We supply handling components to machine builders. They need a guided compact pneumatic cylinder that lifts, pushes, clamps and stops small workpieces without letting the tool turn.

1. Stroke: 50 mm, never short and no more than 1.5 mm over at rest.
2. Air: 1 to 10 bar, filtered, from the host's 5/2 valve; proof pressure 15 bar. Ports are G1/8 to ISO 16030. Each connection must be usable from the top or from one side.
3. Lift 15 kg at 5 bar and up to 300 mm/s. Carry 4.8 kg sideways at the tool face, at full stroke and up to 500 mm/s. The unit stops both loads itself.
4. Take 1.25 N m of twist at the tool face, with no more than 0.1 degree of free rotation each way.
5. Survive occasional sideways knocks from workpieces.
6. Retracted size at most 115 mm long, 105 mm wide and 50 mm high. Mass at most 1.3 kg.
7. Tool interface: four M6 threads on 78 x 26 mm and 4 mm dowels 34 mm apart, on a flat face.
8. Host interfaces:
   - four fixings on 44 x 34 mm, by M5 screws from above or M6 from below;
   - four M6 threads on 82 x 30 mm in the rear face;
   - M5 bolts placed anywhere along two underside lines 50 mm apart;
   - 4 mm dowels 34 mm apart, underneath and behind.
9. The rear may be bolted flat to the host, so nothing may move past that face.
10. Hold the user's 4 mm round position switches, adjustable along the stroke.
11. Work indoors from -10 to 60 °C.
12. Volume: 20,000 a year.
13. We have milling, turning, grinding, sheet metal, moulding and assembly in house. Regular suppliers cover castings, forgings, extrusions, sintered parts, fasteners, springs, seals, bearings, heat treatment and coatings.

**Design reasoning**

**What the loads ask for**

Lifting 15 kg takes 147 N, and the moving parts add about 6 N. A 20 mm bore gives 157 N at 5 bar, which leaves almost nothing for seal friction. A 25 mm bore gives 491 mm² × 0.5 MPa = 245 N outward. With a 10 mm rod it still pulls back with 206 N, so the load can be lifted on either stroke.

The end stops see two similar cases. The sideways load and the 0.56 kg slide carry ½ × 5.36 × 0.5² = 0.67 J. The heavy lift carries ½ × 15.56 × 0.3² = 0.70 J. I size the stops for 0.7 J plus full thrust.

**Three rods side by side**

A bare piston rod can turn, so the tool plate needs guides. One guide 32 mm from the piston rod would allow about (0.034 + 0.020)/32 rad, or 0.097 degree. That uses up the limit when new and puts the twist into the piston rod's bearing. Two guides 64 mm apart allow 0.068/64 rad, or 0.061 degree, at their loosest fit.

Stacked vertically, the 27.2 mm ring groove and two 18 mm sleeves already need 63 mm before any walls, against 50 mm allowed. I lay them across the width instead. Each 32 mm spacing holds the cylinder radius, a 5.4 mm mounting hole and the sleeve radius, with walls of 1.8 and 3.3 mm. The body comes to 87.5 x 93 x 42 mm.

**Guides that take a knock**

A common ball bushing for a 16 mm rod is 28 mm across. Even in a 50 mm high body, it would leave 0.4 mm under a 10.6 mm deep top port. Ball bushings on 12 mm rods would fit, but a sideways knock then lands on a few balls. I choose wrapped bronze sleeves, 16 x 18 x 30 mm, with grease pockets. Their thin wall leaves 1.4 mm of aluminium under the front top port.

At 50.5 mm travel the load sits 66.5 mm ahead of the sleeves. Each rod carries 23.5 N:

- Bending stress: 23.5 × 66.5 / 402 = 3.9 MPa.
- Force at the sleeve's front edge: 23.5 × 96.5 / 30 = 76 N.

The 16 mm diameter is therefore more than the static load needs. It leaves 3 mm of steel around an M10 end thread and a broad face to clamp on the plate. The rods are C45, ground, hard chromed and polished. At full travel the tail is still 5 mm behind the sleeve, so the whole bearing length works.

Play runs from 0.032 to 0.068 mm. The aluminium body outgrows the steel plate by 64 × 40 × 11e-6 = 0.028 mm at 60 °C, so the smallest play just covers it if the rods are clamped central in their sleeves. Nothing in the assembly centres them yet, so it needs a fixture that does.

**One extrusion for tube, bearings and mount**

A casting risks pores through a 1.8 mm pressure wall, and milling the grooves from solid is slow at 20,000 a year. The body is a 6063-T6 extrusion that brings the switch grooves, T-slots and lightening channel with it. It is sawn, drilled and bored. All three bores are finished in one setting so that they stay parallel. The cylinder is burnished and the body hard anodised. In steel the same body would weigh about 1.6 kg, over the limit for the whole unit.

**Getting air past the guide**

The top ports stand almost over one guide bore, so a straight drilling down would cut into it. A 3 mm feed leaves each port wall at 45 degrees, passes above the guide and enters the cylinder. The front feed opens beside the collar's reduced spigot, the rear one beside the piston's hub. The piston seal crosses neither.

At 500 mm/s the air in a feed moves at 491 × 0.5 / 7.07 = 35 m/s. The front side port joins its top port by a 2.5 mm cross drilling. A rear side port at the same station as its top port would cut the rear M6 thread. It stands 15 mm further forward, joined by its own cross drilling and a lengthwise one that a pressed 4 mm ball closes.

**Stopping within the length**

Air cushions with 10 mm sleeves at both ends would add about 20 mm, and the length limit leaves 11.5 mm. I use TPU bumpers that stand 1.5 mm proud of their covers. I estimate that they give about 0.8 mm, with a peak of 3.9 kN in front and 3.2 kN behind. Both figures need testing.

The covers are turned from 6061-T6 and held by DIN 472 rings, which need only 3 mm at each end. In front, the ring groove flank carries about 3,900 / 46 = 85 MPa, with the ring's gap taken off its area. The piston is 6061-T6 and carries a nitrile seal and a bonded ferrite ring for the switches.

The piston rod is stainless 303. The piston carries 0.49 kN of the front stop force itself, which leaves 3.4 kN in the rod's 6.7 mm neck, or 96 MPa.

**Joining the rods to the plate**

The plate is S235 steel, 91 x 38 x 9 mm, milled and nickel plated. A standard M10 socket head is 10 mm high, more than the plate's thickness. Even the low head of DIN 7984 is 6 mm, which would leave at most 1.5 mm of clamped floor. I therefore have a low-head M10 bolt cold headed. At 20 N m it clamps with 20 / (0.2 × 0.010) = 10 kN.

The piston rod butts on the plate without a locating seat, so it finds its own line between the guides. Its M5 screw at 4 N m gives 4.0 kN of clamp against the estimated 3.4 kN pull, a thin margin that the landing test must confirm. The scatter of tightening by torque can use it up, so a larger screw must be worked out before release.

**Bought parts and connections**

Sleeves, seals, O-rings, retaining rings, magnet, ball, M5 screw and taper plugs are bought. The user fits G1/8 connectors and tube. The side ports leave us plugged. A plug moved to a top port ends 6.8 mm down, while the passages are centred 7.5 mm down, so they stay partly open. The unit has no cables of its own; switch leads leave along the grooves.

**Assembly and service**

1. Press in the ball and sleeves, then size the sleeves to 16 H7 and grease them.
2. Fit the rear cover with its gasket and bumper, then its ring.
3. Slide in the piston on its rod, then the collar and the front ring.
4. Slide in the guide rods, add the plate and tighten the guide bolts while the sleeves set the pitch. This step still needs the centring fixture.
5. Check for free running, hold the piston rod by its flats and tighten the M5 screw. Fit the plugs.

For new seals, the plate comes off first, then the front ring and collar; the rear gasket comes out with the rear cover. The bolts carry adhesive, so they need warming.

**Check against the brief**

- **Stroke:** 50.5 mm between free bumpers against 50 to 51.5 mm, met at nominal sizes only. The length tolerances of body, rings, covers, bumpers and piston must be added up against the 0.5 mm to spare. Overrun at rest under 10 bar is to be tested.
- **Air and ports:** port size and access met, G1/8 with 7.4 mm of full thread, on top and on one side. Running at 1 bar and proof at 15 bar are to be tested.
- **Lift:** met, 245 N against 153 N before friction.
- **Side load:** rod strength met at full stroke, 3.9 MPa against a yield strength of about 340 MPa; sleeve wear to be tested. Play lets the plate droop about 0.19 mm there, the price of plain sleeves.
- **Speed and stopping:** to be tested. 15 kg at 500 mm/s would bring 1.9 J, well over the 0.7 J that the bumpers are sized for.
- **Twist:** met by calculation, 0.061 degree of play against 0.1. The moment adds 1,250 / 64 = 20 N per rod; with the side load, bending is still only about 7 MPa.
- **Knocks:** to be tested.
- **Size:** met, 103.5 x 93 x 42 mm against 115 x 105 x 50 mm.
- **Mass:** estimated under 1.2 kg, to be weighed.
- **Tool and host interfaces:** sizes and places met, with M6 on 78 x 26 mm in the plate, fixings on 44 x 34 and 82 x 30 mm, T-slots 50 mm apart and dowels 34 mm apart; strength of the underside threads to be tested. These M6 threads are cut in 5.4 mm holes so that M5 screws also pass. They have about 60% of the usual flank depth and are limited to 5 N m.
- **Rear face:** met. The rods end 2 mm inside, and the bumper can give only 1.5 mm. Shallow vents let the guide bores breathe.
- **Switches:** met, with two full-length grooves in each broad face, 4.3 mm across for the 4 mm switches.
- **Temperature:** to be tested, for free running of the guides at 60 °C and for the seals.
- **Volume:** the processes suit 20,000 a year.

Besides the M5 screw, three weak spots remain. Only 0.8 mm of metal separates the underside M6 threads from the T-slots, and the thread test must load both together. Only 0.9 mm of metal separates the front side port from its sleeve seat, so plug torque is held to 4 N m; the sleeve must still be gauged with the plug in. The 7 mm gap behind the plate can trap a finger, and the host must guard it. That stays open until the buyer agrees to it.

design.py (build123d, millimetres) builds the pieces and their assembly, and ends with product, the parts list, where each made piece names the folder of its shop programs. Its other words: bodies: what moves as one, the first standing still; joins: how the copies of a body hold; joints: a tree, each at 0 in the pose drawn; flexible: thin and springy; stops: copies that meet at the end of a range; order: each copy with the way it comes from, and how far; show: about six seconds of the product at work; stands: false if it is held, hung or bolted down; mounted: what a wall, door or bench holds; yearly: how many are made in a year; spec: the ratings, loads, sizes and flows of such a product; drives: what moves each axis; tools: tool points with their payload.

FILE: design.py
"""Guided compact air cylinder: 25 mm bore, 50 mm stroke, plain bearings, G1/8 ports."""

from math import cos, pi, radians, sin, sqrt, tan

from build123d import *


# ---- Main sizes. x runs from the body's front face to its rear; the plate moves out along -x.
BORE, STROKE = 25, 50
TRAVEL = STROKE + 0.5  # bumper to bumper; the stroke may run 0 to 1.5 over, never short
BODY_L, BODY_W, BODY_H = 87.5, 93, 42
AXIS_Z = BODY_H / 2
PLATE_W, PLATE_H, PLATE_T = 91, 38, 9
PLATE_GAP = 7  # closes on a finger: the host machine guards it
PLATE_FACE_X = -PLATE_GAP - PLATE_T
ROD_D, GUIDE_D, GUIDE_PITCH = 10, 16, 64
GUIDE_YS = (-GUIDE_PITCH / 2, GUIDE_PITCH / 2)

# ---- Threads as (major diameter, pitch, tap drill), and the shapes that tools leave
M5 = (5, 0.8, 4.2)
M6 = (6, 1, 5)
M8_FINE = (8, 1, 7)
M10 = (10, 1.5, 8.5)
G18 = (9.728, 0.907, 8.8)  # G1/8, ISO 228-1
DRILL_POINT = 140
TAP_LEAD, TAP_ROOM = 2, 1.5  # in pitches: unfinished thread at a tap's tip, and drilled hole beyond it
LEAD_ANGLE = 30  # lead-ins for seals, from the axis
CHAMFER = 0.3

# ---- Extruded profile; FLAT_DOWN_TO is measured from the axis, FOOT_H from the underside
WALL_LEAN = 30
CORNER_R, RIB_R, EDGE_R, ROOT_R = 1.2, 0.8, 0.5, 0.3
FOOT_BEVEL, FOOT_H, FOOT_SHOULDER = 1.8, 8.5, 4
BOSS_R = 14  # round each guide bore
FLAT_DOWN_TO = 5.5
RECESS_DEPTH, RECESS_FLOOR = 2, (-22, 17)
CHANNEL_DEPTH, CHANNEL_FLOOR = 6, (26, 35.5)
UNDER_RECESS_FLOOR = (-9.5, 9.5)
SWITCH_PITCH, SWITCH_MOUTH, SWITCH_LIP_R = 11, 3.5, 0.7
SWITCH_D, SWITCH_SINK = 4.3, 2.5  # for 4 mm round cylinder switches
T_PITCH, T_NECK, T_LIP, T_POCKET, T_POCKET_H = 50, 5.4, 3, 8.4, 4.5  # T-slots for M5 bolts
GUIDE_BORE = 17  # as extruded, clear of the rod

# ---- Mounting faces
MOUNT_XS, MOUNT_PITCH = (17, 61), 34
MOUNT_D, MOUNT_CBORE, MOUNT_CBORE_DEPTH = 5.4, 9.5, 5.5  # for M5 socket screws, ISO 4762
MOUNT_THREAD = 12  # full M6 thread from the underside, cut in the M5 screws' holes so that either can be used; for 5 N m
MOUNT_TAPPED = MOUNT_THREAD + TAP_LEAD * M6[1]
REAR_PATTERN, REAR_THREAD, REAR_DRILLED = (82, 30), 15, 16.6  # M6
PLATE_PATTERN = (78, 26)  # M6 through
DOWEL_D, DOWEL_PITCH, DOWEL_SLOT_L = 4, 34, 4.5  # a hole and a slot for 4 mm dowels, ISO 2338
DOWEL_DEPTH, DOWEL_DRILL, DOWEL_DRILLED, DOWEL_SLOT_DEPTH = 6, 3.8, 6.6, 3  # in the body
UNDER_DOWEL_X = sum(MOUNT_XS) / 2
VENT_R, VENT_DEPTH = 4, 0.7  # lets the guide bores breathe when the rear face is bolted down

# ---- Air ports and passages
TOP_PORT_XS, TOP_PORT_Y = (11.5, 77.5), -30
SIDE_PORT_XS, SIDE_PORT_Z = (TOP_PORT_XS[0], 62.5), 13.5
PORT_Z = AXIS_Z + SIDE_PORT_Z
PORT_SINK = 11
PORT_THREAD = 7.4  # full thread in all four ports, G1/8 to ISO 16030
PORT_TAPPED = round(PORT_THREAD + TAP_LEAD * G18[1], 1)
PORT_DRILLED = round(PORT_TAPPED + TAP_ROOM * G18[1], 1)  # to a flat floor, which clears the guide bore
# A feed runs from the wall of each top port into the bore; two thirds of it stay open under the longest stud.
FEED_D, FEED_DOWN = 3, 7.5
FEED_ANGLE, FEED_L = 45, 20.5
LINK_D = 2.5  # joins each side port to its top port
CROSS_LINK_L = BODY_W / 2 + TOP_PORT_Y
LONG_LINK_L = BODY_L - SIDE_PORT_XS[1] + LINK_D / 2
BALL_D, BALL_DOWN = 4, 2.25  # shuts the long link
BALL_SEAT_D, BALL_SEAT_L, BALL_DRILL, BALL_DRILLED = 3.94, 3.1, 3.8, 3.6  # reamed 0.06 tight
PLUG_HEX, PLUG_SINK, PLUG_SINK_ANGLE, PLUG_DOWN = 5, 6.6, 100, 0.8
PLUG_L, PLUG_HEX_DEPTH, PLUG_CHAMFER = 6, 3, 0.5  # the short pattern, which leaves the passages open when it is moved to a top port
PLUG_TAPER, PLUG_GAUGE_L = 1 / 16, 3  # R1/8, DIN 3858: it has the port's diameter this far from its tip, and wedges from there on

# ---- Covers and their retaining rings
SEAT_D, COVER_PLAY, COVER_END_PLAY = 26, 0.06, 0.2
RING_T, RING_GROOVE_D, RING_GROOVE_W, RING_MARGIN = 1.2, 27.2, 1.3, 1.8  # DIN 472, 26 x 1.2
RING_BACK, RING_TIP, RING_LUG, RING_EYE, RING_GAP = 2.8, 1.4, 3.8, 2, 5
COVER_FACE = RING_MARGIN + RING_T
HEAD_X = BODY_L - COVER_FACE
COVER_D = SEAT_D - COVER_PLAY
STEP_L = (SEAT_D - BORE) / 2 / tan(radians(LEAD_ANGLE))  # the cone between seat and bore
MOUTH_LEAD = 0.4  # for the gaskets: at the mouth, and again behind the ring groove, on the flank that carries no load
COLLAR_L, COLLAR_FLANGE_L, COLLAR_SPIGOT_D = 13.5, 6, 22
HEAD_L = 4.5
FRONT_SEAT_L = COVER_FACE + COLLAR_FLANGE_L - STEP_L + COVER_END_PLAY
REAR_SEAT_L = COVER_FACE + HEAD_L - STEP_L + COVER_END_PLAY
GASKET_ID, GASKET_CORD = 23.5, 1.5
GASKET_GROOVE_D, GASKET_GROOVE_W = 23.6, 2
COLLAR_GASKET_AT, HEAD_GASKET_AT = 1.8, 1.4  # from the outer face; the land between bears on the retaining ring
COLLAR_LIP_D, COLLAR_LIP_L = 10.5, 1.5
ROD_SEAL_GROOVE_D, ROD_SEAL_GROOVE_W = 14, 3.2
ROD_SEAL_L, ROD_SEAL_FLARE, ROD_SEAL_LIP, ROD_SEAL_V = 2.8, 0.2, 0.55, 1.2
POCKET_D, POCKET_DEPTH, UNDERCUT_D, UNDERCUT_W = 19, 1.5, 20, 0.8  # holds a bumper
# A bumper takes 0.7 J and the full thrust before metal meets: the payload at 500 mm/s, or the heaviest lift throttled to 300 mm/s.
BUMPER_T, BUMPER_ID, BUMPER_PLAY, BUMPER_BEAD_D, BUMPER_BEAD_T = 3, 12, 0.1, 19.8, 0.75
BUMPER_GROOVES, BUMPER_GROOVE_W, BUMPER_GROOVE_DEPTH = 4, 1.2, 0.4
BUMPER_PROUD = BUMPER_T - POCKET_DEPTH

# ---- Piston
PISTON_L = BODY_L - TRAVEL - 2 * (COVER_FACE + BUMPER_PROUD) - COLLAR_L - HEAD_L
PISTON_D, PISTON_SKIRT_L, PISTON_HUB_D = BORE - 0.15, 8.5, 18
PISTON_X = COVER_FACE + COLLAR_L + BUMPER_PROUD + TRAVEL
PILOT_L = 1.5
PISTON_GROOVE_D = 19
MAGNET_AT, MAGNET_GROOVE_W, MAGNET_T, MAGNET_D, MAGNET_SPLIT = 4.85, 2.65, 2.5, 24.4, 0.5
SEAL_AT, SEAL_GROOVE_W = 1.2, 2.5  # ahead of the magnet, clear of the rear feed however hard the piston lands
SEAL_H, SEAL_BASE_W, SEAL_BASE_H, SEAL_CROWN_W = 3.5, 2.2, 0.9, 1.3
SEAL_RIBS, SEAL_RIB_H, SEAL_RIB_W = 8, 2.7, 0.8

# ---- Rods, sleeves and bolts
ROD_X = -PLATE_GAP  # the piston rod butts on the plate, so that it finds its own line between the guides
ROD_PLAY, ROD_CHAMFER = 0.04, 0.5
ROD_L = PISTON_X + PILOT_L - ROD_X
ROD_FLATS, ROD_FLATS_L, ROD_FLATS_TURN = 8, 5, 40
ROD_THREAD, ROD_DRILLED = 10, 11.5  # M5
STUD_L, STUD_RELIEF_D, STUD_RELIEF_W, STUD_RELIEF_R = 8, 6.7, 2, 0.5  # M8 x 1
GUIDE_SEAT = 1.5  # each guide rod stands this deep in the plate, with the play to follow its sleeve until it is bolted
GUIDE_SHORT = 2  # the tails stay inside the rear mounting face while the bumper gives
GUIDE_X = -PLATE_GAP - GUIDE_SEAT
GUIDE_L = BODY_L - GUIDE_SHORT - GUIDE_X
# 16 e7 in sleeves sized to H7 after pressing: more play than the 0.03 by which the body outgrows the plate at 60 C
GUIDE_PLAY, CHROME = 0.04, 0.02
GUIDE_GROUND_D = GUIDE_D - GUIDE_PLAY - 2 * CHROME
GUIDE_THREAD, GUIDE_DRILLED, GUIDE_TAIL_CHAMFER = 17, 19.5, 1  # M10
SLEEVE_D, SLEEVE_L, SLEEVE_PRESS = 18, 30, 0.05  # wrapped bush, ISO 3547, in an H7 seat; its thin wall leaves room for the ports
GREASE_POCKET_D, GREASE_POCKET_DEPTH, GREASE_ROWS, GREASE_AROUND = 2.5, 0.4, 5, 8
BOLT_L, BOLT_THREAD, BOLT_HEAD_D, BOLT_HEAD_H = 16, 14, 15.5, 4.8  # guide bolt, M10
BOLT_HEX, BOLT_HEX_DEPTH, BOLT_EDGE_R = 6, 3.4, 0.4
BOLT_BLANK_D, BOLT_POINT = 9, 0.6
BOLT_HOLE, BOLT_CBORE, BOLT_CBORE_DEPTH = 10.5, 17, 5
SCREW_L, SCREW_HEAD_D, SCREW_HEAD_H, SCREW_HEX, SCREW_HEX_DEPTH = 12, 8.5, 5, 4, 2.75  # plate bolt, ISO 4762 M5 x 12, tightened to 4 N m
SCREW_HOLE, SCREW_CBORE, SCREW_CBORE_DEPTH = 5.5, 9.5, 5.3

BASED = (Align.CENTER, Align.CENTER, Align.MIN)


def lead(step):
    """Length of a seal's lead-in that rises by this step."""
    return step / tan(radians(LEAD_ANGLE))


def point_length(d):
    return d / 2 / tan(radians(DRILL_POINT / 2))


def drilled(d, depth):
    """A blind hole with its drill point, at the current locations."""
    Cylinder(d / 2, depth, rotation=(180, 0, 0), align=BASED, mode=Mode.SUBTRACT)
    with Locations((0, 0, -depth)):
        Cone(d / 2, 0, point_length(d), rotation=(180, 0, 0), align=BASED, mode=Mode.SUBTRACT)


def sunk(d, depth=None, sink=None):
    """A hole with a 90 degree chamfer at its mouth, at the current locations; without a depth it goes through."""
    mouth_r = sink / 2 if sink else d / 2 + CHAMFER
    Hole(d / 2, depth)
    Cone(mouth_r, d / 2, mouth_r - d / 2, rotation=(180, 0, 0), align=BASED, mode=Mode.SUBTRACT)


def tapped(thread, depth, drill_depth, sink=None):
    """A blind tapped hole at the current locations."""
    drilled(thread[2], drill_depth)
    sunk(thread[0], depth, sink)


def port():
    """A G1/8 port with a flat floor, at the current locations."""
    Hole(G18[2] / 2, PORT_DRILLED)
    sunk(G18[0], PORT_TAPPED, PORT_SINK)


def half_section(points):
    """The sketch of a round piece, from its (radius, z) corners."""
    with BuildSketch(Plane.XZ) as sketch:
        with BuildLine():
            Polyline(*points, close=True)
        make_face()
    return sketch.sketch


def groove(root_d, outer_d, at, width):
    """The sketch of a groove that starts at z = at."""
    return half_section([(root_d / 2, at), (outer_d / 2, at), (outer_d / 2, at + width), (root_d / 2, at + width)])


def dowel_slot(plane):
    """The sketch of the locating slot; it lies along the plane's x."""
    with BuildSketch(plane) as sketch:
        SlotOverall(DOWEL_SLOT_L, DOWEL_D)
    return sketch.sketch


def corners(sketch, points):
    """The sketch's vertices at these points."""
    return [sketch.vertices().sort_by_distance((*point, 0))[0] for point in points]


def trough(floor, depth, side):
    """Corners of a lengthwise trough with leaning walls in the top (side 1) or the underside (side -1)."""
    run, face = depth * tan(radians(WALL_LEAN)), side * BODY_H / 2
    return [(floor[0] - run, face), (floor[0], face - side * depth), (floor[1], face - side * depth), (floor[1] + run, face)][::side]


def body_profile():
    """The extruded section without its three bores, drawn as (y, z) about the axis."""
    side, top = BODY_W / 2, BODY_H / 2
    foot_z = FOOT_H - top
    neck_z = foot_z + FOOT_SHOULDER * tan(radians(WALL_LEAN))
    boss_low = (GUIDE_YS[1] + sqrt(BOSS_R**2 - neck_z**2), neck_z)
    boss_high = (GUIDE_YS[1] + sqrt(BOSS_R**2 - FLAT_DOWN_TO**2), FLAT_DOWN_TO)
    recess, channel = trough(RECESS_FLOOR, RECESS_DEPTH, 1), trough(CHANNEL_FLOOR, CHANNEL_DEPTH, 1)
    under = trough(UNDER_RECESS_FLOOR, RECESS_DEPTH, -1)
    floor_z = top - RECESS_DEPTH
    both = lambda *points: [(s * y, z) for y, z in points for s in (-1, 1)]
    with BuildSketch() as profile:
        with BuildLine():
            Polyline((0, -top), (side - FOOT_BEVEL, -top), (side, FOOT_BEVEL - top), (side, foot_z), (side - FOOT_SHOULDER, neck_z), boss_low)
            ThreePointArc(boss_low, (GUIDE_YS[1] + BOSS_R, 0), boss_high)
            Polyline(boss_high, (side, FLAT_DOWN_TO), (side, top), (0, top))
            mirror(about=Plane.YZ)
        make_face()
        for outline in (recess, channel, under):
            Polygon(*outline, align=None, mode=Mode.SUBTRACT)
        # Switch grooves, two in each broad face
        with GridLocations(SWITCH_PITCH, 2 * (floor_z - SWITCH_SINK), 2, 2):
            Circle(SWITCH_D / 2, mode=Mode.SUBTRACT)
        with GridLocations(SWITCH_PITCH, 2 * floor_z, 2, 2):
            Rectangle(SWITCH_MOUTH, 2 * SWITCH_SINK, mode=Mode.SUBTRACT)
        # T-slots
        with Locations(*both((T_PITCH / 2, -top))):
            Rectangle(T_NECK, 2 * T_LIP, mode=Mode.SUBTRACT)
            with Locations((0, T_LIP + T_POCKET_H / 2)):
                RectangleRounded(T_POCKET, T_POCKET_H, EDGE_R, mode=Mode.SUBTRACT)
        # Die radii
        lips = [((SWITCH_PITCH + s * SWITCH_MOUTH) / 2, z) for s in (-1, 1) for z in (-floor_z, floor_z)]
        necks = [((T_PITCH + s * T_NECK) / 2, z) for s in (-1, 1) for z in (-top, T_LIP - top)]
        fillet(corners(profile, both((side, top))), CORNER_R)
        fillet(corners(profile, channel[1:]), RIB_R)
        fillet(corners(profile, both(*lips)), SWITCH_LIP_R)
        fillet(corners(profile, [channel[0], *recess, *under, *both(*necks, (side, foot_z), (side, FLAT_DOWN_TO))]), EDGE_R)
        fillet(corners(profile, both(boss_low, boss_high)), ROOT_R)
    return profile.sketch


def cover_seat(length):
    """(Radius, depth) corners of a cover's seat: lead-in, ring groove, second lead-in, seat and the cone down to the bore."""
    r, groove_r, flank = SEAT_D / 2, RING_GROOVE_D / 2, RING_MARGIN + RING_GROOVE_W
    return [(0, 0), (r + MOUTH_LEAD, 0), (r, lead(MOUTH_LEAD)), (r, RING_MARGIN), (groove_r, RING_MARGIN), (groove_r, flank),
            (r + MOUTH_LEAD, flank), (r, flank + lead(MOUTH_LEAD)), (r, length), (BORE / 2, length + STEP_L), (0, length + STEP_L)]


def feed_passage(x):
    """Where the slanted passage leaves the wall of the top port at x, and the way it runs."""
    return Vector(x, TOP_PORT_Y + G18[2] / 2, BODY_H / 2 - FEED_DOWN), Vector(0, cos(radians(FEED_ANGLE)), -sin(radians(FEED_ANGLE)))


def make_body():
    """Pressure tube, bearing housing and mounting block in one. The origin is on the axis, in the front face."""
    front = Plane((0, 0, 0), x_dir=(0, 1, 0), z_dir=(-1, 0, 0))
    rear = Plane.YZ.offset(BODY_L)
    top = Plane.XY.offset(BODY_H / 2)
    under = Plane((0, 0, -BODY_H / 2), x_dir=(0, 1, 0), z_dir=(0, 0, -1))
    side = Plane.XZ.offset(BODY_W / 2)
    mounts = [(x, s * MOUNT_PITCH / 2) for x in MOUNT_XS for s in (-1, 1)]
    guides = [(y, 0) for y in GUIDE_YS]
    with BuildPart() as body:
        extrude(Plane.YZ * body_profile(), BODY_L, dir=(1, 0, 0))
        # Cylinder bore with a cover seat at each end
        with Locations(front):
            Hole(BORE / 2)
        for face, length in ((front, FRONT_SEAT_L), (rear, REAR_SEAT_L)):
            seat = face * half_section([(r, -depth) for r, depth in cover_seat(length)])
            revolve(seat, Axis.X, mode=Mode.SUBTRACT)
        # Guide bores, sleeve seats and vents
        with Locations(rear), Locations(*guides):
            sunk(GUIDE_BORE)
        with Locations(front), Locations(*guides):
            sunk(SLEEVE_D, SLEEVE_L)
        with Locations(*[(BODY_L + VENT_R - VENT_DEPTH, s * (GUIDE_YS[1] + BOSS_R), 0) for s in (-1, 1)]):
            Cylinder(VENT_R, BOSS_R, rotation=(90, 0, 0), mode=Mode.SUBTRACT)
        # Mounting from the top and the underside
        with Locations(top), Locations(*mounts):
            Hole(MOUNT_CBORE / 2, MOUNT_CBORE_DEPTH)
        with Locations(top.offset(-MOUNT_CBORE_DEPTH)), Locations(*mounts):
            sunk(MOUNT_D)
        with Locations(under), Locations(*[(y, x) for x, y in mounts]):
            sunk(M6[0], MOUNT_TAPPED)
        # Mounting from the rear
        with Locations(rear), GridLocations(*REAR_PATTERN, 2, 2):
            tapped(M6, REAR_THREAD, REAR_DRILLED)
        # Dowel holes and slots
        for face, at in ((rear, 0), (under, UNDER_DOWEL_X)):
            with Locations(face), Locations((DOWEL_PITCH / 2, at)):
                drilled(DOWEL_DRILL, DOWEL_DRILLED)
                sunk(DOWEL_D, DOWEL_DEPTH)
            slot = dowel_slot(Plane(face.from_local_coords((-DOWEL_PITCH / 2, at)), face.x_dir, face.z_dir))
            extrude(slot, DOWEL_SLOT_DEPTH, dir=-face.z_dir, mode=Mode.SUBTRACT)
        # Ports
        with Locations(top), Locations(*[(x, TOP_PORT_Y) for x in TOP_PORT_XS]):
            port()
        with Locations(side), Locations(*[(x, SIDE_PORT_Z) for x in SIDE_PORT_XS]):
            port()
            drilled(LINK_D, CROSS_LINK_L)
        # Air passages
        with Locations(rear), Locations((TOP_PORT_Y, SIDE_PORT_Z)):
            drilled(LINK_D, LONG_LINK_L)
            drilled(BALL_DRILL, BALL_DRILLED)
            sunk(BALL_SEAT_D, BALL_SEAT_L)
        for start, way in map(feed_passage, TOP_PORT_XS):
            with Locations(Plane(start - way * FEED_D, z_dir=-way)):
                drilled(FEED_D, FEED_L + FEED_D)
    return body.part


def make_plate():
    """Tool plate. z = 0 is the face toward the body."""
    front = Plane.XY.offset(PLATE_T)
    back = Plane((0, 0, 0), x_dir=(1, 0, 0), z_dir=(0, 0, -1))
    guides = [(y, 0) for y in GUIDE_YS]
    with BuildPart() as plate:
        with BuildSketch():
            Rectangle(PLATE_W, PLATE_H)
        extrude(amount=PLATE_T)
        chamfer(plate.edges(), CHAMFER)
        # Sunk bolts in front, guide rod seats behind
        with Locations(front):
            sunk(SCREW_CBORE, SCREW_CBORE_DEPTH)
            Hole(SCREW_HOLE / 2)
            with Locations(*guides):
                sunk(BOLT_CBORE, BOLT_CBORE_DEPTH)
                Hole(BOLT_HOLE / 2)
        with Locations(back), Locations(*guides):
            sunk(GUIDE_D, GUIDE_SEAT)
        # The user's threads, dowel hole and slot
        for face in (front, back):
            with Locations(face):
                with GridLocations(*PLATE_PATTERN, 2, 2):
                    sunk(M6[0])
                with Locations((DOWEL_PITCH / 2, 0)):
                    sunk(DOWEL_D)
        extrude(dowel_slot(Plane((-DOWEL_PITCH / 2, 0, 0))), PLATE_T, mode=Mode.SUBTRACT)
    return plate.part


def make_guide_rod():
    """z = 0 is the end in the plate. Drawn as ground, before the chrome."""
    r, tail = GUIDE_GROUND_D / 2, GUIDE_TAIL_CHAMFER
    with BuildPart() as rod:
        revolve(half_section([(0, 0), (r - CHAMFER, 0), (r, CHAMFER), (r, GUIDE_L - tail), (r - tail, GUIDE_L), (0, GUIDE_L)]), Axis.Z)
        with Locations(Rot(180, 0, 0)):
            tapped(M10, GUIDE_THREAD, GUIDE_DRILLED)
    return rod.part


def make_piston_rod():
    """z = 0 is the end at the plate; the stud at the other end carries the piston."""
    r, stud_r, relief_r = (ROD_D - ROD_PLAY) / 2, M8_FINE[0] / 2, STUD_RELIEF_D / 2
    neck, tip, flat_depth = ROD_L + STUD_RELIEF_W, ROD_L + STUD_L, (ROD_D - ROD_FLATS) / 2
    with BuildPart() as rod:
        revolve(half_section([(0, 0), (r - ROD_CHAMFER, 0), (r, lead(ROD_CHAMFER)), (r, ROD_L - CHAMFER), (r - CHAMFER, ROD_L), (relief_r, ROD_L),
                              (relief_r, neck), (stud_r, neck), (stud_r, tip - (stud_r - relief_r)), (relief_r, tip), (0, tip)]), Axis.Z)
        roots = rod.edges().filter_by(GeomType.CIRCLE).group_by(SortBy.RADIUS)[0].sort_by(Axis.Z)[:2]
        fillet(roots, STUD_RELIEF_R)
        with Locations(Rot(180, 0, 0)):
            tapped(M5, ROD_THREAD, ROD_DRILLED)
        # Spanner flats, with a ramp that the rod seal passes over
        with BuildSketch(Plane.XZ):
            Polygon((ROD_FLATS / 2, 0), (ROD_D / 2, 0), (ROD_D / 2, ROD_FLATS_L + lead(flat_depth)), (ROD_FLATS / 2, ROD_FLATS_L), align=None)
            mirror(about=Plane.YZ)
        extrude(amount=r, both=True, mode=Mode.SUBTRACT)
    return rod.part


def make_piston():
    """z = 0 is the face toward the collar. The hub keeps the rear passage open."""
    r, hub_r, c = PISTON_D / 2, PISTON_HUB_D / 2, CHAMFER
    with BuildPart() as piston:
        revolve(half_section([(0, 0), (r - c, 0), (r, c), (r, PISTON_SKIRT_L - c), (r - c, PISTON_SKIRT_L), (hub_r, PISTON_SKIRT_L),
                              (hub_r, PISTON_L - c), (hub_r - c, PISTON_L), (0, PISTON_L)]), Axis.Z)
        revolve(groove(PISTON_GROOVE_D, BORE, MAGNET_AT, MAGNET_GROOVE_W), Axis.Z, mode=Mode.SUBTRACT)
        revolve(groove(PISTON_GROOVE_D, BORE, SEAL_AT, SEAL_GROOVE_W), Axis.Z, mode=Mode.SUBTRACT)
        with Locations(Rot(180, 0, 0)):
            sunk(ROD_D, PILOT_L)
        with Locations((0, 0, PISTON_L)):
            sunk(M8_FINE[0])
    return piston.part


def bumper_pocket(face_z):
    """The sketch of the undercut pocket in a cover's inner face."""
    r, floor = POCKET_D / 2, face_z - POCKET_DEPTH
    return half_section([(0, floor), (UNDERCUT_D / 2, floor), (UNDERCUT_D / 2, floor + UNDERCUT_W), (r, floor + UNDERCUT_W),
                         (r, face_z - CHAMFER), (r + CHAMFER, face_z), (0, face_z)])


def cover_flange(length):
    """(Radius, z) corners of a cover's flange; its cone matches the step in the body."""
    r = COVER_D / 2
    return [(0, 0), (r - CHAMFER, 0), (r, CHAMFER), (r, length - STEP_L), (r - (SEAT_D - BORE) / 2, length)]


def make_collar():
    """Front cover and piston rod bearing. z = 0 is the outer face. Air passes round the spigot."""
    r = COLLAR_SPIGOT_D / 2
    with BuildPart() as collar:
        revolve(half_section([*cover_flange(COLLAR_FLANGE_L), (r, COLLAR_FLANGE_L), (r, COLLAR_L - CHAMFER), (r - CHAMFER, COLLAR_L), (0, COLLAR_L)]), Axis.Z)
        revolve(groove(GASKET_GROOVE_D, SEAT_D, COLLAR_GASKET_AT, GASKET_GROOVE_W), Axis.Z, mode=Mode.SUBTRACT)
        revolve(bumper_pocket(COLLAR_L), Axis.Z, mode=Mode.SUBTRACT)
        with Locations((0, 0, COLLAR_L - POCKET_DEPTH)):
            sunk(ROD_D, sink=ROD_D + 2 * ROD_CHAMFER)
        revolve(groove(0, ROD_SEAL_GROOVE_D, COLLAR_LIP_L, ROD_SEAL_GROOVE_W), Axis.Z, mode=Mode.SUBTRACT)
        with Locations(Rot(180, 0, 0)):
            sunk(COLLAR_LIP_D, COLLAR_LIP_L)
    return collar.part


def make_head_cover():
    """Rear cover. z = 0 is the outer face."""
    with BuildPart() as cover:
        revolve(half_section([*cover_flange(HEAD_L), (0, HEAD_L)]), Axis.Z)
        revolve(groove(GASKET_GROOVE_D, SEAT_D, HEAD_GASKET_AT, GASKET_GROOVE_W), Axis.Z, mode=Mode.SUBTRACT)
        revolve(bumper_pocket(HEAD_L), Axis.Z, mode=Mode.SUBTRACT)
    return cover.part


def make_guide_sleeve():
    """Wrapped bronze bush with grease pockets; its bore is drawn as sized, its seam shut. z = 0 lies flush with the body's front."""
    r, bore_r, c = (SLEEVE_D + SLEEVE_PRESS) / 2, GUIDE_D / 2, CHAMFER
    row_pitch, step = SLEEVE_L / (GREASE_ROWS + 1), 360 / GREASE_AROUND
    with BuildPart() as sleeve:
        revolve(half_section([(bore_r + c, 0), (r - c, 0), (r, c), (r, SLEEVE_L - lead(c)), (r - c, SLEEVE_L),
                              (bore_r + c, SLEEVE_L), (bore_r, SLEEVE_L - c), (bore_r, c)]), Axis.Z)
        for row in range(1, GREASE_ROWS + 1):
            with Locations((0, 0, row * row_pitch)), PolarLocations(bore_r, GREASE_AROUND, start_angle=(row / 2 + 1 / 4) * step):
                Cylinder(GREASE_POCKET_D / 2, 2 * GREASE_POCKET_DEPTH, rotation=(0, 90, 0), mode=Mode.SUBTRACT)
    return sleeve.part


def make_bumper():
    """Urethane ring. The bead at z = 0 snaps into a cover; the grooves let air under the piston."""
    r, bead_r, bore_r = (POCKET_D - BUMPER_PLAY) / 2, BUMPER_BEAD_D / 2, BUMPER_ID / 2
    with BuildPart() as bumper:
        revolve(half_section([(bore_r, 0), (r, 0), (bead_r, bead_r - r), (bead_r, BUMPER_BEAD_T), (r, BUMPER_BEAD_T), (r, BUMPER_T), (bore_r, BUMPER_T)]), Axis.Z)
        with BuildSketch(Plane.XY.offset(BUMPER_T)):
            with PolarLocations((r + bore_r) / 2, BUMPER_GROOVES):
                Rectangle(bore_r, BUMPER_GROOVE_W)
        extrude(amount=-BUMPER_GROOVE_DEPTH, mode=Mode.SUBTRACT)
    return bumper.part


def hex_socket(top, across_flats, depth):
    with BuildSketch(Plane.XY.offset(top)) as sketch:
        RegularPolygon(across_flats / 2, 6, major_radius=False)
    extrude(sketch.sketch, -depth, mode=Mode.SUBTRACT)


def make_guide_bolt():
    """Low-head M10 bolt. z = 0 is the face under the head."""
    with BuildPart() as bolt:
        Cylinder(BOLT_HEAD_D / 2, BOLT_HEAD_H, align=BASED)
        Cylinder(BOLT_BLANK_D / 2, BOLT_L, rotation=(180, 0, 0), align=BASED)
        fillet(bolt.edges().filter_by(GeomType.CIRCLE).sort_by(Axis.Z)[1:], BOLT_EDGE_R)
        chamfer(bolt.edges().sort_by(Axis.Z)[0], BOLT_POINT)
        with Locations((0, 0, BOLT_POINT - BOLT_L)):
            Cylinder(M10[0] / 2, BOLT_THREAD - BOLT_POINT, align=BASED)
        hex_socket(BOLT_HEAD_H, BOLT_HEX, BOLT_HEX_DEPTH)
    return bolt.part


def make_plate_bolt():
    with BuildPart() as bolt:
        Cylinder(SCREW_HEAD_D / 2, SCREW_HEAD_H, align=BASED)
        Cylinder(M5[0] / 2, SCREW_L, rotation=(180, 0, 0), align=BASED)
        ends = bolt.edges().filter_by(GeomType.CIRCLE).group_by(Axis.Z)
        chamfer(ends[0] + ends[-1], ROD_CHAMFER)
        hex_socket(SCREW_HEAD_H, SCREW_HEX, SCREW_HEX_DEPTH)
    return bolt.part


def make_port_plug():
    """R1/8 taper plug, which wedges tight in any of the four ports. z = 0 is its outer face."""
    tip_d = G18[0] - PLUG_TAPER * PLUG_GAUGE_L
    with BuildPart() as plug:
        Cone((tip_d + PLUG_TAPER * PLUG_L) / 2, tip_d / 2, PLUG_L, rotation=(180, 0, 0), align=BASED)
        chamfer(plug.edges().filter_by(GeomType.CIRCLE), PLUG_CHAMFER)
        CounterSinkHole(PLUG_HEX / 4, PLUG_SINK / 2, PLUG_HEX_DEPTH, counter_sink_angle=PLUG_SINK_ANGLE)
        hex_socket(0, PLUG_HEX, PLUG_HEX_DEPTH)
    return plug.part


def make_retaining_ring():
    """DIN 472 ring as it sits in its groove; it tapers from the back to the two eyes."""
    r = RING_GROOVE_D / 2
    eye_x = (RING_GAP + RING_LUG) / 2
    eye_y = sqrt((SEAT_D / 2 - RING_LUG / 2) ** 2 - eye_x**2)
    with BuildPart() as ring:
        with BuildSketch():
            Circle(r)
            with Locations((0, (RING_BACK - RING_TIP) / 2)):
                Circle(r - (RING_BACK + RING_TIP) / 2, mode=Mode.SUBTRACT)
            with Locations((0, r)):
                Rectangle(RING_GAP + RING_LUG / 2, r, mode=Mode.SUBTRACT)
            with Locations((-eye_x, eye_y), (eye_x, eye_y)):
                Circle(RING_LUG / 2)
                Circle(RING_EYE / 2, mode=Mode.SUBTRACT)
        extrude(amount=RING_T)
    return ring.part


def make_rod_seal():
    """V-lip ring, drawn free. Its heel is at z = 0 and its lips face the pressure."""
    inner, outer, knee = ROD_D / 2, ROD_SEAL_GROOVE_D / 2, ROD_SEAL_L - ROD_SEAL_V
    lip_in, lip_out = inner - ROD_SEAL_FLARE, outer + ROD_SEAL_FLARE
    with BuildPart() as seal:
        revolve(half_section([(inner, 0), (outer, 0), (outer, knee), (lip_out, ROD_SEAL_L), (lip_out - ROD_SEAL_LIP, ROD_SEAL_L), ((inner + outer) / 2, knee),
                              (lip_in + ROD_SEAL_LIP, ROD_SEAL_L), (lip_in, ROD_SEAL_L), (inner, knee)]), Axis.Z)
    return seal.part


def make_piston_seal():
    """Narrow ring with a round crown and grease pockets between the ribs of its flanks, drawn free about z = 0."""
    from_root = (Align.MIN, Align.CENTER)
    with BuildPart() as seal:
        with BuildSketch(Plane.XZ):
            with Locations((PISTON_GROOVE_D / 2, 0)):
                Rectangle(SEAL_BASE_H, SEAL_BASE_W, align=from_root)
                Rectangle(SEAL_H - SEAL_CROWN_W / 2, SEAL_CROWN_W, align=from_root)
                with Locations((SEAL_H - SEAL_CROWN_W / 2, 0)):
                    Circle(SEAL_CROWN_W / 2)
        revolve(axis=Axis.Z)
        with PolarLocations((PISTON_GROOVE_D + SEAL_BASE_H) / 2, SEAL_RIBS):
            Box(SEAL_RIB_H - SEAL_BASE_H / 2, SEAL_RIB_W, SEAL_BASE_W, align=(*from_root, Align.CENTER))
    return seal.part


def make_magnet():
    """Split ring of rubber-bonded ferrite."""
    with BuildPart() as magnet:
        with BuildSketch():
            Circle(MAGNET_D / 2)
            Circle(PISTON_GROOVE_D / 2, mode=Mode.SUBTRACT)
            Rectangle(MAGNET_D, MAGNET_SPLIT, align=(Align.MIN, Align.CENTER), mode=Mode.SUBTRACT)
        extrude(amount=MAGNET_T)
    return magnet.part


def make_gasket():
    with BuildPart() as gasket:
        Torus((GASKET_ID + GASKET_CORD) / 2, GASKET_CORD / 2)
    return gasket.part


def make_ball():
    with BuildPart() as ball:
        Sphere(BALL_D / 2)
    return ball.part


def rearward(x, y=0, turn=0):
    """A place on a rod's axis, with the piece's +z toward the rear."""
    return Location((x, y, AXIS_Z), (turn, 90, 0))


def forward(x, y=0):
    """A place on a rod's axis, with the piece's +z toward the plate and its +x across the rods."""
    return Location(Plane((x, y, AXIS_Z), x_dir=(0, 1, 0), z_dir=(-1, 0, 0)))


if __name__ == "__main__":
    guide_rod, guide_bolt, sleeve, bumper = make_guide_rod(), make_guide_bolt(), make_guide_sleeve(), make_bumper()
    ring, gasket, plug = make_retaining_ring(), make_gasket(), make_port_plug()
    assembly = Compound(children=[
        Location((0, 0, AXIS_Z)) * make_body(),  # Body-1
        *[rearward(0, y) * sleeve for y in GUIDE_YS],  # Guide sleeve
        Location((BODY_L - BALL_DOWN, TOP_PORT_Y, PORT_Z)) * make_ball(),  # Ball-1
        *[Location((x, PLUG_DOWN - BODY_W / 2, PORT_Z), (90, 0, 0)) * plug for x in SIDE_PORT_XS],  # Port plug
        rearward(RING_MARGIN, turn=90) * ring,  # Retaining ring-1
        rearward(COVER_FACE) * make_collar(),  # Collar-1
        rearward(COVER_FACE + COLLAR_LIP_L) * make_rod_seal(),  # Rod seal-1
        rearward(COVER_FACE + COLLAR_GASKET_AT + GASKET_GROOVE_W / 2) * gasket,  # Gasket-1
        rearward(COVER_FACE + COLLAR_L - POCKET_DEPTH) * bumper,  # Bumper-1
        rearward(HEAD_X, turn=90) * ring,  # Retaining ring-2
        forward(HEAD_X) * make_head_cover(),  # Head cover-1
        forward(HEAD_X - HEAD_GASKET_AT - GASKET_GROOVE_W / 2) * gasket,  # Gasket-2
        forward(HEAD_X - HEAD_L + POCKET_DEPTH) * bumper,  # Bumper-2
        rearward(PISTON_X) * make_piston(),  # Piston-1
        rearward(PISTON_X + MAGNET_AT + (MAGNET_GROOVE_W - MAGNET_T) / 2) * make_magnet(),  # Magnet-1
        rearward(PISTON_X + SEAL_AT + SEAL_GROOVE_W / 2) * make_piston_seal(),  # Piston seal-1
        rearward(ROD_X, turn=-ROD_FLATS_TURN) * make_piston_rod(),  # Piston rod-1
        forward(-PLATE_GAP) * make_plate(),  # Plate-1
        *[rearward(GUIDE_X, y) * guide_rod for y in GUIDE_YS],  # Guide rod
        *[forward(PLATE_FACE_X + BOLT_CBORE_DEPTH, y) * guide_bolt for y in GUIDE_YS],  # Guide bolt
        forward(PLATE_FACE_X + SCREW_CBORE_DEPTH) * make_plate_bolt(),  # Plate bolt-1
    ])


def thread(size, male, z0, z1):
    return {"male": male, "d": size[0], "pitch": size[1], "from": [0, 0, z0], "to": [0, 0, z1]}


FRONT, REAR, SIDE = [-1, 0, 0], [1, 0, 0], [0, -1, 0]
TOOL_POINT = [PLATE_FACE_X, 0, AXIS_Z]
MAX_BAR, USUAL_BAR = 10, 5
THRUST_PER_BAR = round(pi * BORE**2 / 40, 1)  # newtons
LIFT, SIDE_LOAD, TWIST = 147, 47, 1250  # allowed on the plate: N, N, N mm

product = {
    "name": "Guided compact air cylinder, 25 mm bore, 50 mm stroke",
    "yearly": 20000,
    "pieces": {
        "Body": {"folder": "body", "material": "aluminium 6063-T6", "finish": "anodised aluminium"},
        "Plate": {"folder": "plate", "material": "mild steel S235", "finish": "nickel"},
        "Guide rod": {"folder": "guide_rod", "material": "steel C45", "finish": "chrome", "threads": [thread(M10, False, 0, GUIDE_THREAD)]},
        "Guide bolt": {"folder": "guide_bolt", "material": "bolt steel 23MnB4", "finish": "nickel", "threads": [thread(M10, True, BOLT_THREAD - BOLT_L, BOLT_POINT - BOLT_L)]},
        "Guide sleeve": {"bought": f"wrapped bronze bush {GUIDE_D} x {SLEEVE_D} x {SLEEVE_L} with grease pockets, ISO 3547", "material": "phosphor bronze", "finish": "bronze", "grams": 14},
        "Piston rod": {"folder": "piston_rod", "material": "stainless steel 303", "finish": "stainless steel",
                       "threads": [thread(M5, False, 0, ROD_THREAD), thread(M8_FINE, True, ROD_L + STUD_RELIEF_W, ROD_L + STUD_L)]},
        "Piston": {"folder": "piston", "material": "aluminium 6061-T6", "finish": "aluminium", "threads": [thread(M8_FINE, False, PILOT_L, PISTON_L)]},
        "Collar": {"folder": "collar", "material": "aluminium 6061-T6", "finish": "aluminium"},
        "Head cover": {"folder": "head_cover", "material": "aluminium 6061-T6", "finish": "aluminium"},
        "Bumper": {"folder": "bumper", "material": "TPU", "finish": "#3a3530 plastic"},
        "Port plug": {"bought": f"hexagon socket taper plug R1/8 x {PLUG_L}, DIN 3858, coated with thread sealant", "material": "cold-heading steel C10C", "finish": "nickel", "grams": 2.9,
                      "threads": [thread(G18, True, 0, -PLUG_L)]},
        "Plate bolt": {"bought": f"ISO4762 M5x{SCREW_L}", "finish": "nickel"},
        "Retaining ring": {"bought": "DIN 472 26x1.2 internal circlip, phosphated", "material": "spring steel", "finish": "blackened steel", "grams": 1.5, "flexible": True},
        "Ball": {"bought": f"BALL {BALL_D}"},
        "Gasket": {"bought": f"ORING {GASKET_ID}x{GASKET_CORD}", "material": "rubber NBR"},
        "Rod seal": {"bought": "pneumatic rod lip seal 10 x 14 x 2.8, NBR", "material": "rubber NBR", "finish": "black rubber", "grams": 0.3},
        "Piston seal": {"bought": "pneumatic piston seal 25 x 19 x 2.2, double acting, NBR", "material": "rubber NBR", "finish": "black rubber", "grams": 0.4},
        "Magnet": {"bought": "split magnet ring 24.4 x 19 x 2.5, rubber-bonded ferrite, axially magnetised", "material": "rubber NBR", "finish": "#40302a rubber", "grams": 1.7},
    },
    "bodies": {
        "housing": ["Body-1"],
        "slide": ["Plate-1", "Guide rod-1", "Guide rod-2", "Guide bolt-1", "Guide bolt-2", "Plate bolt-1", "Piston rod-1", "Piston-1", "Magnet-1", "Piston seal-1"],
    },
    "joins": [
        ["Guide sleeve-1", "Body-1", "press"],
        ["Guide sleeve-2", "Body-1", "press"],
        ["Ball-1", "Body-1", "press"],
        ["Bumper-1", "Collar-1", "snap"],
        ["Bumper-2", "Head cover-1", "snap"],
        ["Retaining ring-1", "Body-1", "snap"],
        ["Retaining ring-2", "Body-1", "snap"],
        # Thread adhesive: it locks the bolts against the knock at each end, and seals the piston's thread and the plugs' tapers
        ["Piston-1", "Piston rod-1", "glue"],
        ["Plate bolt-1", "Piston rod-1", "glue"],
        ["Guide bolt-1", "Guide rod-1", "glue"],
        ["Guide bolt-2", "Guide rod-2", "glue"],
        ["Port plug-1", "Body-1", "glue"],
        ["Port plug-2", "Body-1", "glue"],
    ],
    "joints": [{"name": "stroke", "type": "slide", "on": "housing", "moves": "slide", "at": [0, 0, AXIS_Z], "axis": FRONT, "range": [0, TRAVEL]}],
    "stops": [
        {"joint": "stroke", "at": 0, "between": ["Piston-1", "Bumper-2"]},
        {"joint": "stroke", "at": TRAVEL, "between": ["Piston-1", "Bumper-1"]},
    ],
    # The only supply is air, 1 to 10 bar, from the host machine's 5/2 valve: the rear port drives out, the front port back.
    # There are no electrics. The magnet works the user's switches, which slide into the body's grooves.
    # Rated and peak are the outward thrust at 5 and 10 bar; the return pulls 16% less, 206 and 412 N
    "drives": [{"joint": "stroke", "by": ["Body-1", "Piston-1"], "rated": USUAL_BAR * THRUST_PER_BAR, "peak": MAX_BAR * THRUST_PER_BAR, "speed": 500, "brake": False}],
    "tools": [{"on": "Plate-1", "at": TOOL_POINT, "payload_kg": round(SIDE_LOAD / 9.81, 1)}],
    "stands": False,  # it is bolted to its host by the top, underside, rear face or T-slots
    "mounted": ["Body-1"],
    # Grade 2 lithium soap grease goes on every seal, the bore and the three rods, and fills the sleeves' pockets.
    "order": [
        {"put": ["Body-1"]},
        {"put": ["Ball-1"], "from": REAR, "travel": 10},
        {"put": ["Guide sleeve-1", "Guide sleeve-2"], "from": FRONT, "travel": 45},  # then sized to 16 H7 with a mandrel, gauged and greased
        {"group": "head", "steps": [
            {"put": ["Head cover-1"]},
            {"put": ["Gasket-2"], "from": FRONT, "travel": 10},
            {"put": ["Bumper-2"], "from": FRONT, "travel": 10}]},
        {"put": ["@head"], "from": REAR, "travel": 15},
        {"put": ["Retaining ring-2"], "from": REAR, "travel": 10},
        {"group": "piston", "steps": [
            {"put": ["Piston rod-1"]},
            {"put": ["Piston-1"], "from": REAR, "travel": 15},
            {"put": ["Piston seal-1"], "from": REAR, "travel": 15},
            {"put": ["Magnet-1"], "from": REAR, "travel": 15}]},
        {"put": ["@piston"], "from": FRONT, "travel": 90},
        {"group": "collar", "steps": [
            {"put": ["Collar-1"]},
            {"put": ["Rod seal-1"], "from": FRONT, "travel": 10},
            {"put": ["Gasket-1"], "from": REAR, "travel": 20},
            {"put": ["Bumper-1"], "from": REAR, "travel": 10}]},
        {"put": ["@collar"], "from": FRONT, "travel": 35},
        {"put": ["Retaining ring-1"], "from": FRONT, "travel": 20},
        # The guide rods are bolted while they lie in their sleeves, which set their pitch; a soft clamp behind the plate keeps each from turning.
        {"put": ["Guide rod-1", "Guide rod-2"], "from": FRONT, "travel": 105},
        {"put": ["Plate-1"], "from": FRONT, "travel": 15},
        {"put": ["Guide bolt-1", "Guide bolt-2"], "from": FRONT, "travel": 30},  # 20 N m; the slide must then run freely by hand
        {"put": ["Plate bolt-1"], "from": FRONT, "travel": 25},
        {"put": ["Port plug-1", "Port plug-2"], "from": SIDE, "travel": 12},  # 4 N m, and no deeper than drawn
    ],
    "show": [
        {"move": {"stroke": TRAVEL}, "seconds": 1.4},
        {"move": {"stroke": TRAVEL}, "seconds": 0.6},
        {"move": {"stroke": 0}, "seconds": 1.4},
        {"move": {"stroke": 0}, "seconds": 0.6},
        {"move": {"stroke": TRAVEL}, "seconds": 0.6},
        {"move": {"stroke": TRAVEL}, "seconds": 0.6},
        {"move": {"stroke": 0}, "seconds": 0.8},
    ],
    "spec": {
        "size": [BODY_L - PLATE_FACE_X, BODY_W, BODY_H],
        "grams": 1140,
        "mates": [["Body-1", "G1/8"], ["Body-1", "M6"], ["Plate-1", "M6"]],
        "work": [{"drive": "stroke", "by": "fluid", "out": "stroke", "travel": TRAVEL, "newtons": LIFT, "rated": USUAL_BAR * THRUST_PER_BAR}],
        "loads": [
            {"in": "Body-1", "bar": MAX_BAR},
            {"joint": "stroke", "newtons": MAX_BAR * THRUST_PER_BAR},
            {"on": "Plate-1", "newtons": SIDE_LOAD, "way": [0, 0, -1], "at": TOOL_POINT},
            {"on": "Plate-1", "newtons": round(TWIST / (PLATE_PATTERN[0] / 2)), "way": [0, 0, -1], "at": [PLATE_FACE_X, PLATE_PATTERN[0] / 2, AXIS_Z]},
        ],
        # No air runs through a cylinder: each flow goes from a top port to its chamber and comes back the same way
        "flows": [
            {"of": "air", "bar": MAX_BAR, "in": [TOP_PORT_XS[0], TOP_PORT_Y, BODY_H - 2], "out": [PISTON_X - 1, 0, AXIS_Z + BORE / 3], "bore": 1.5},
            {"of": "air", "bar": MAX_BAR, "in": [TOP_PORT_XS[1], TOP_PORT_Y, BODY_H - 2], "out": [TOP_PORT_XS[1] + 0.5, 0, AXIS_Z + (BORE + PISTON_HUB_D) / 4], "bore": 1.5},
        ],
    },
}
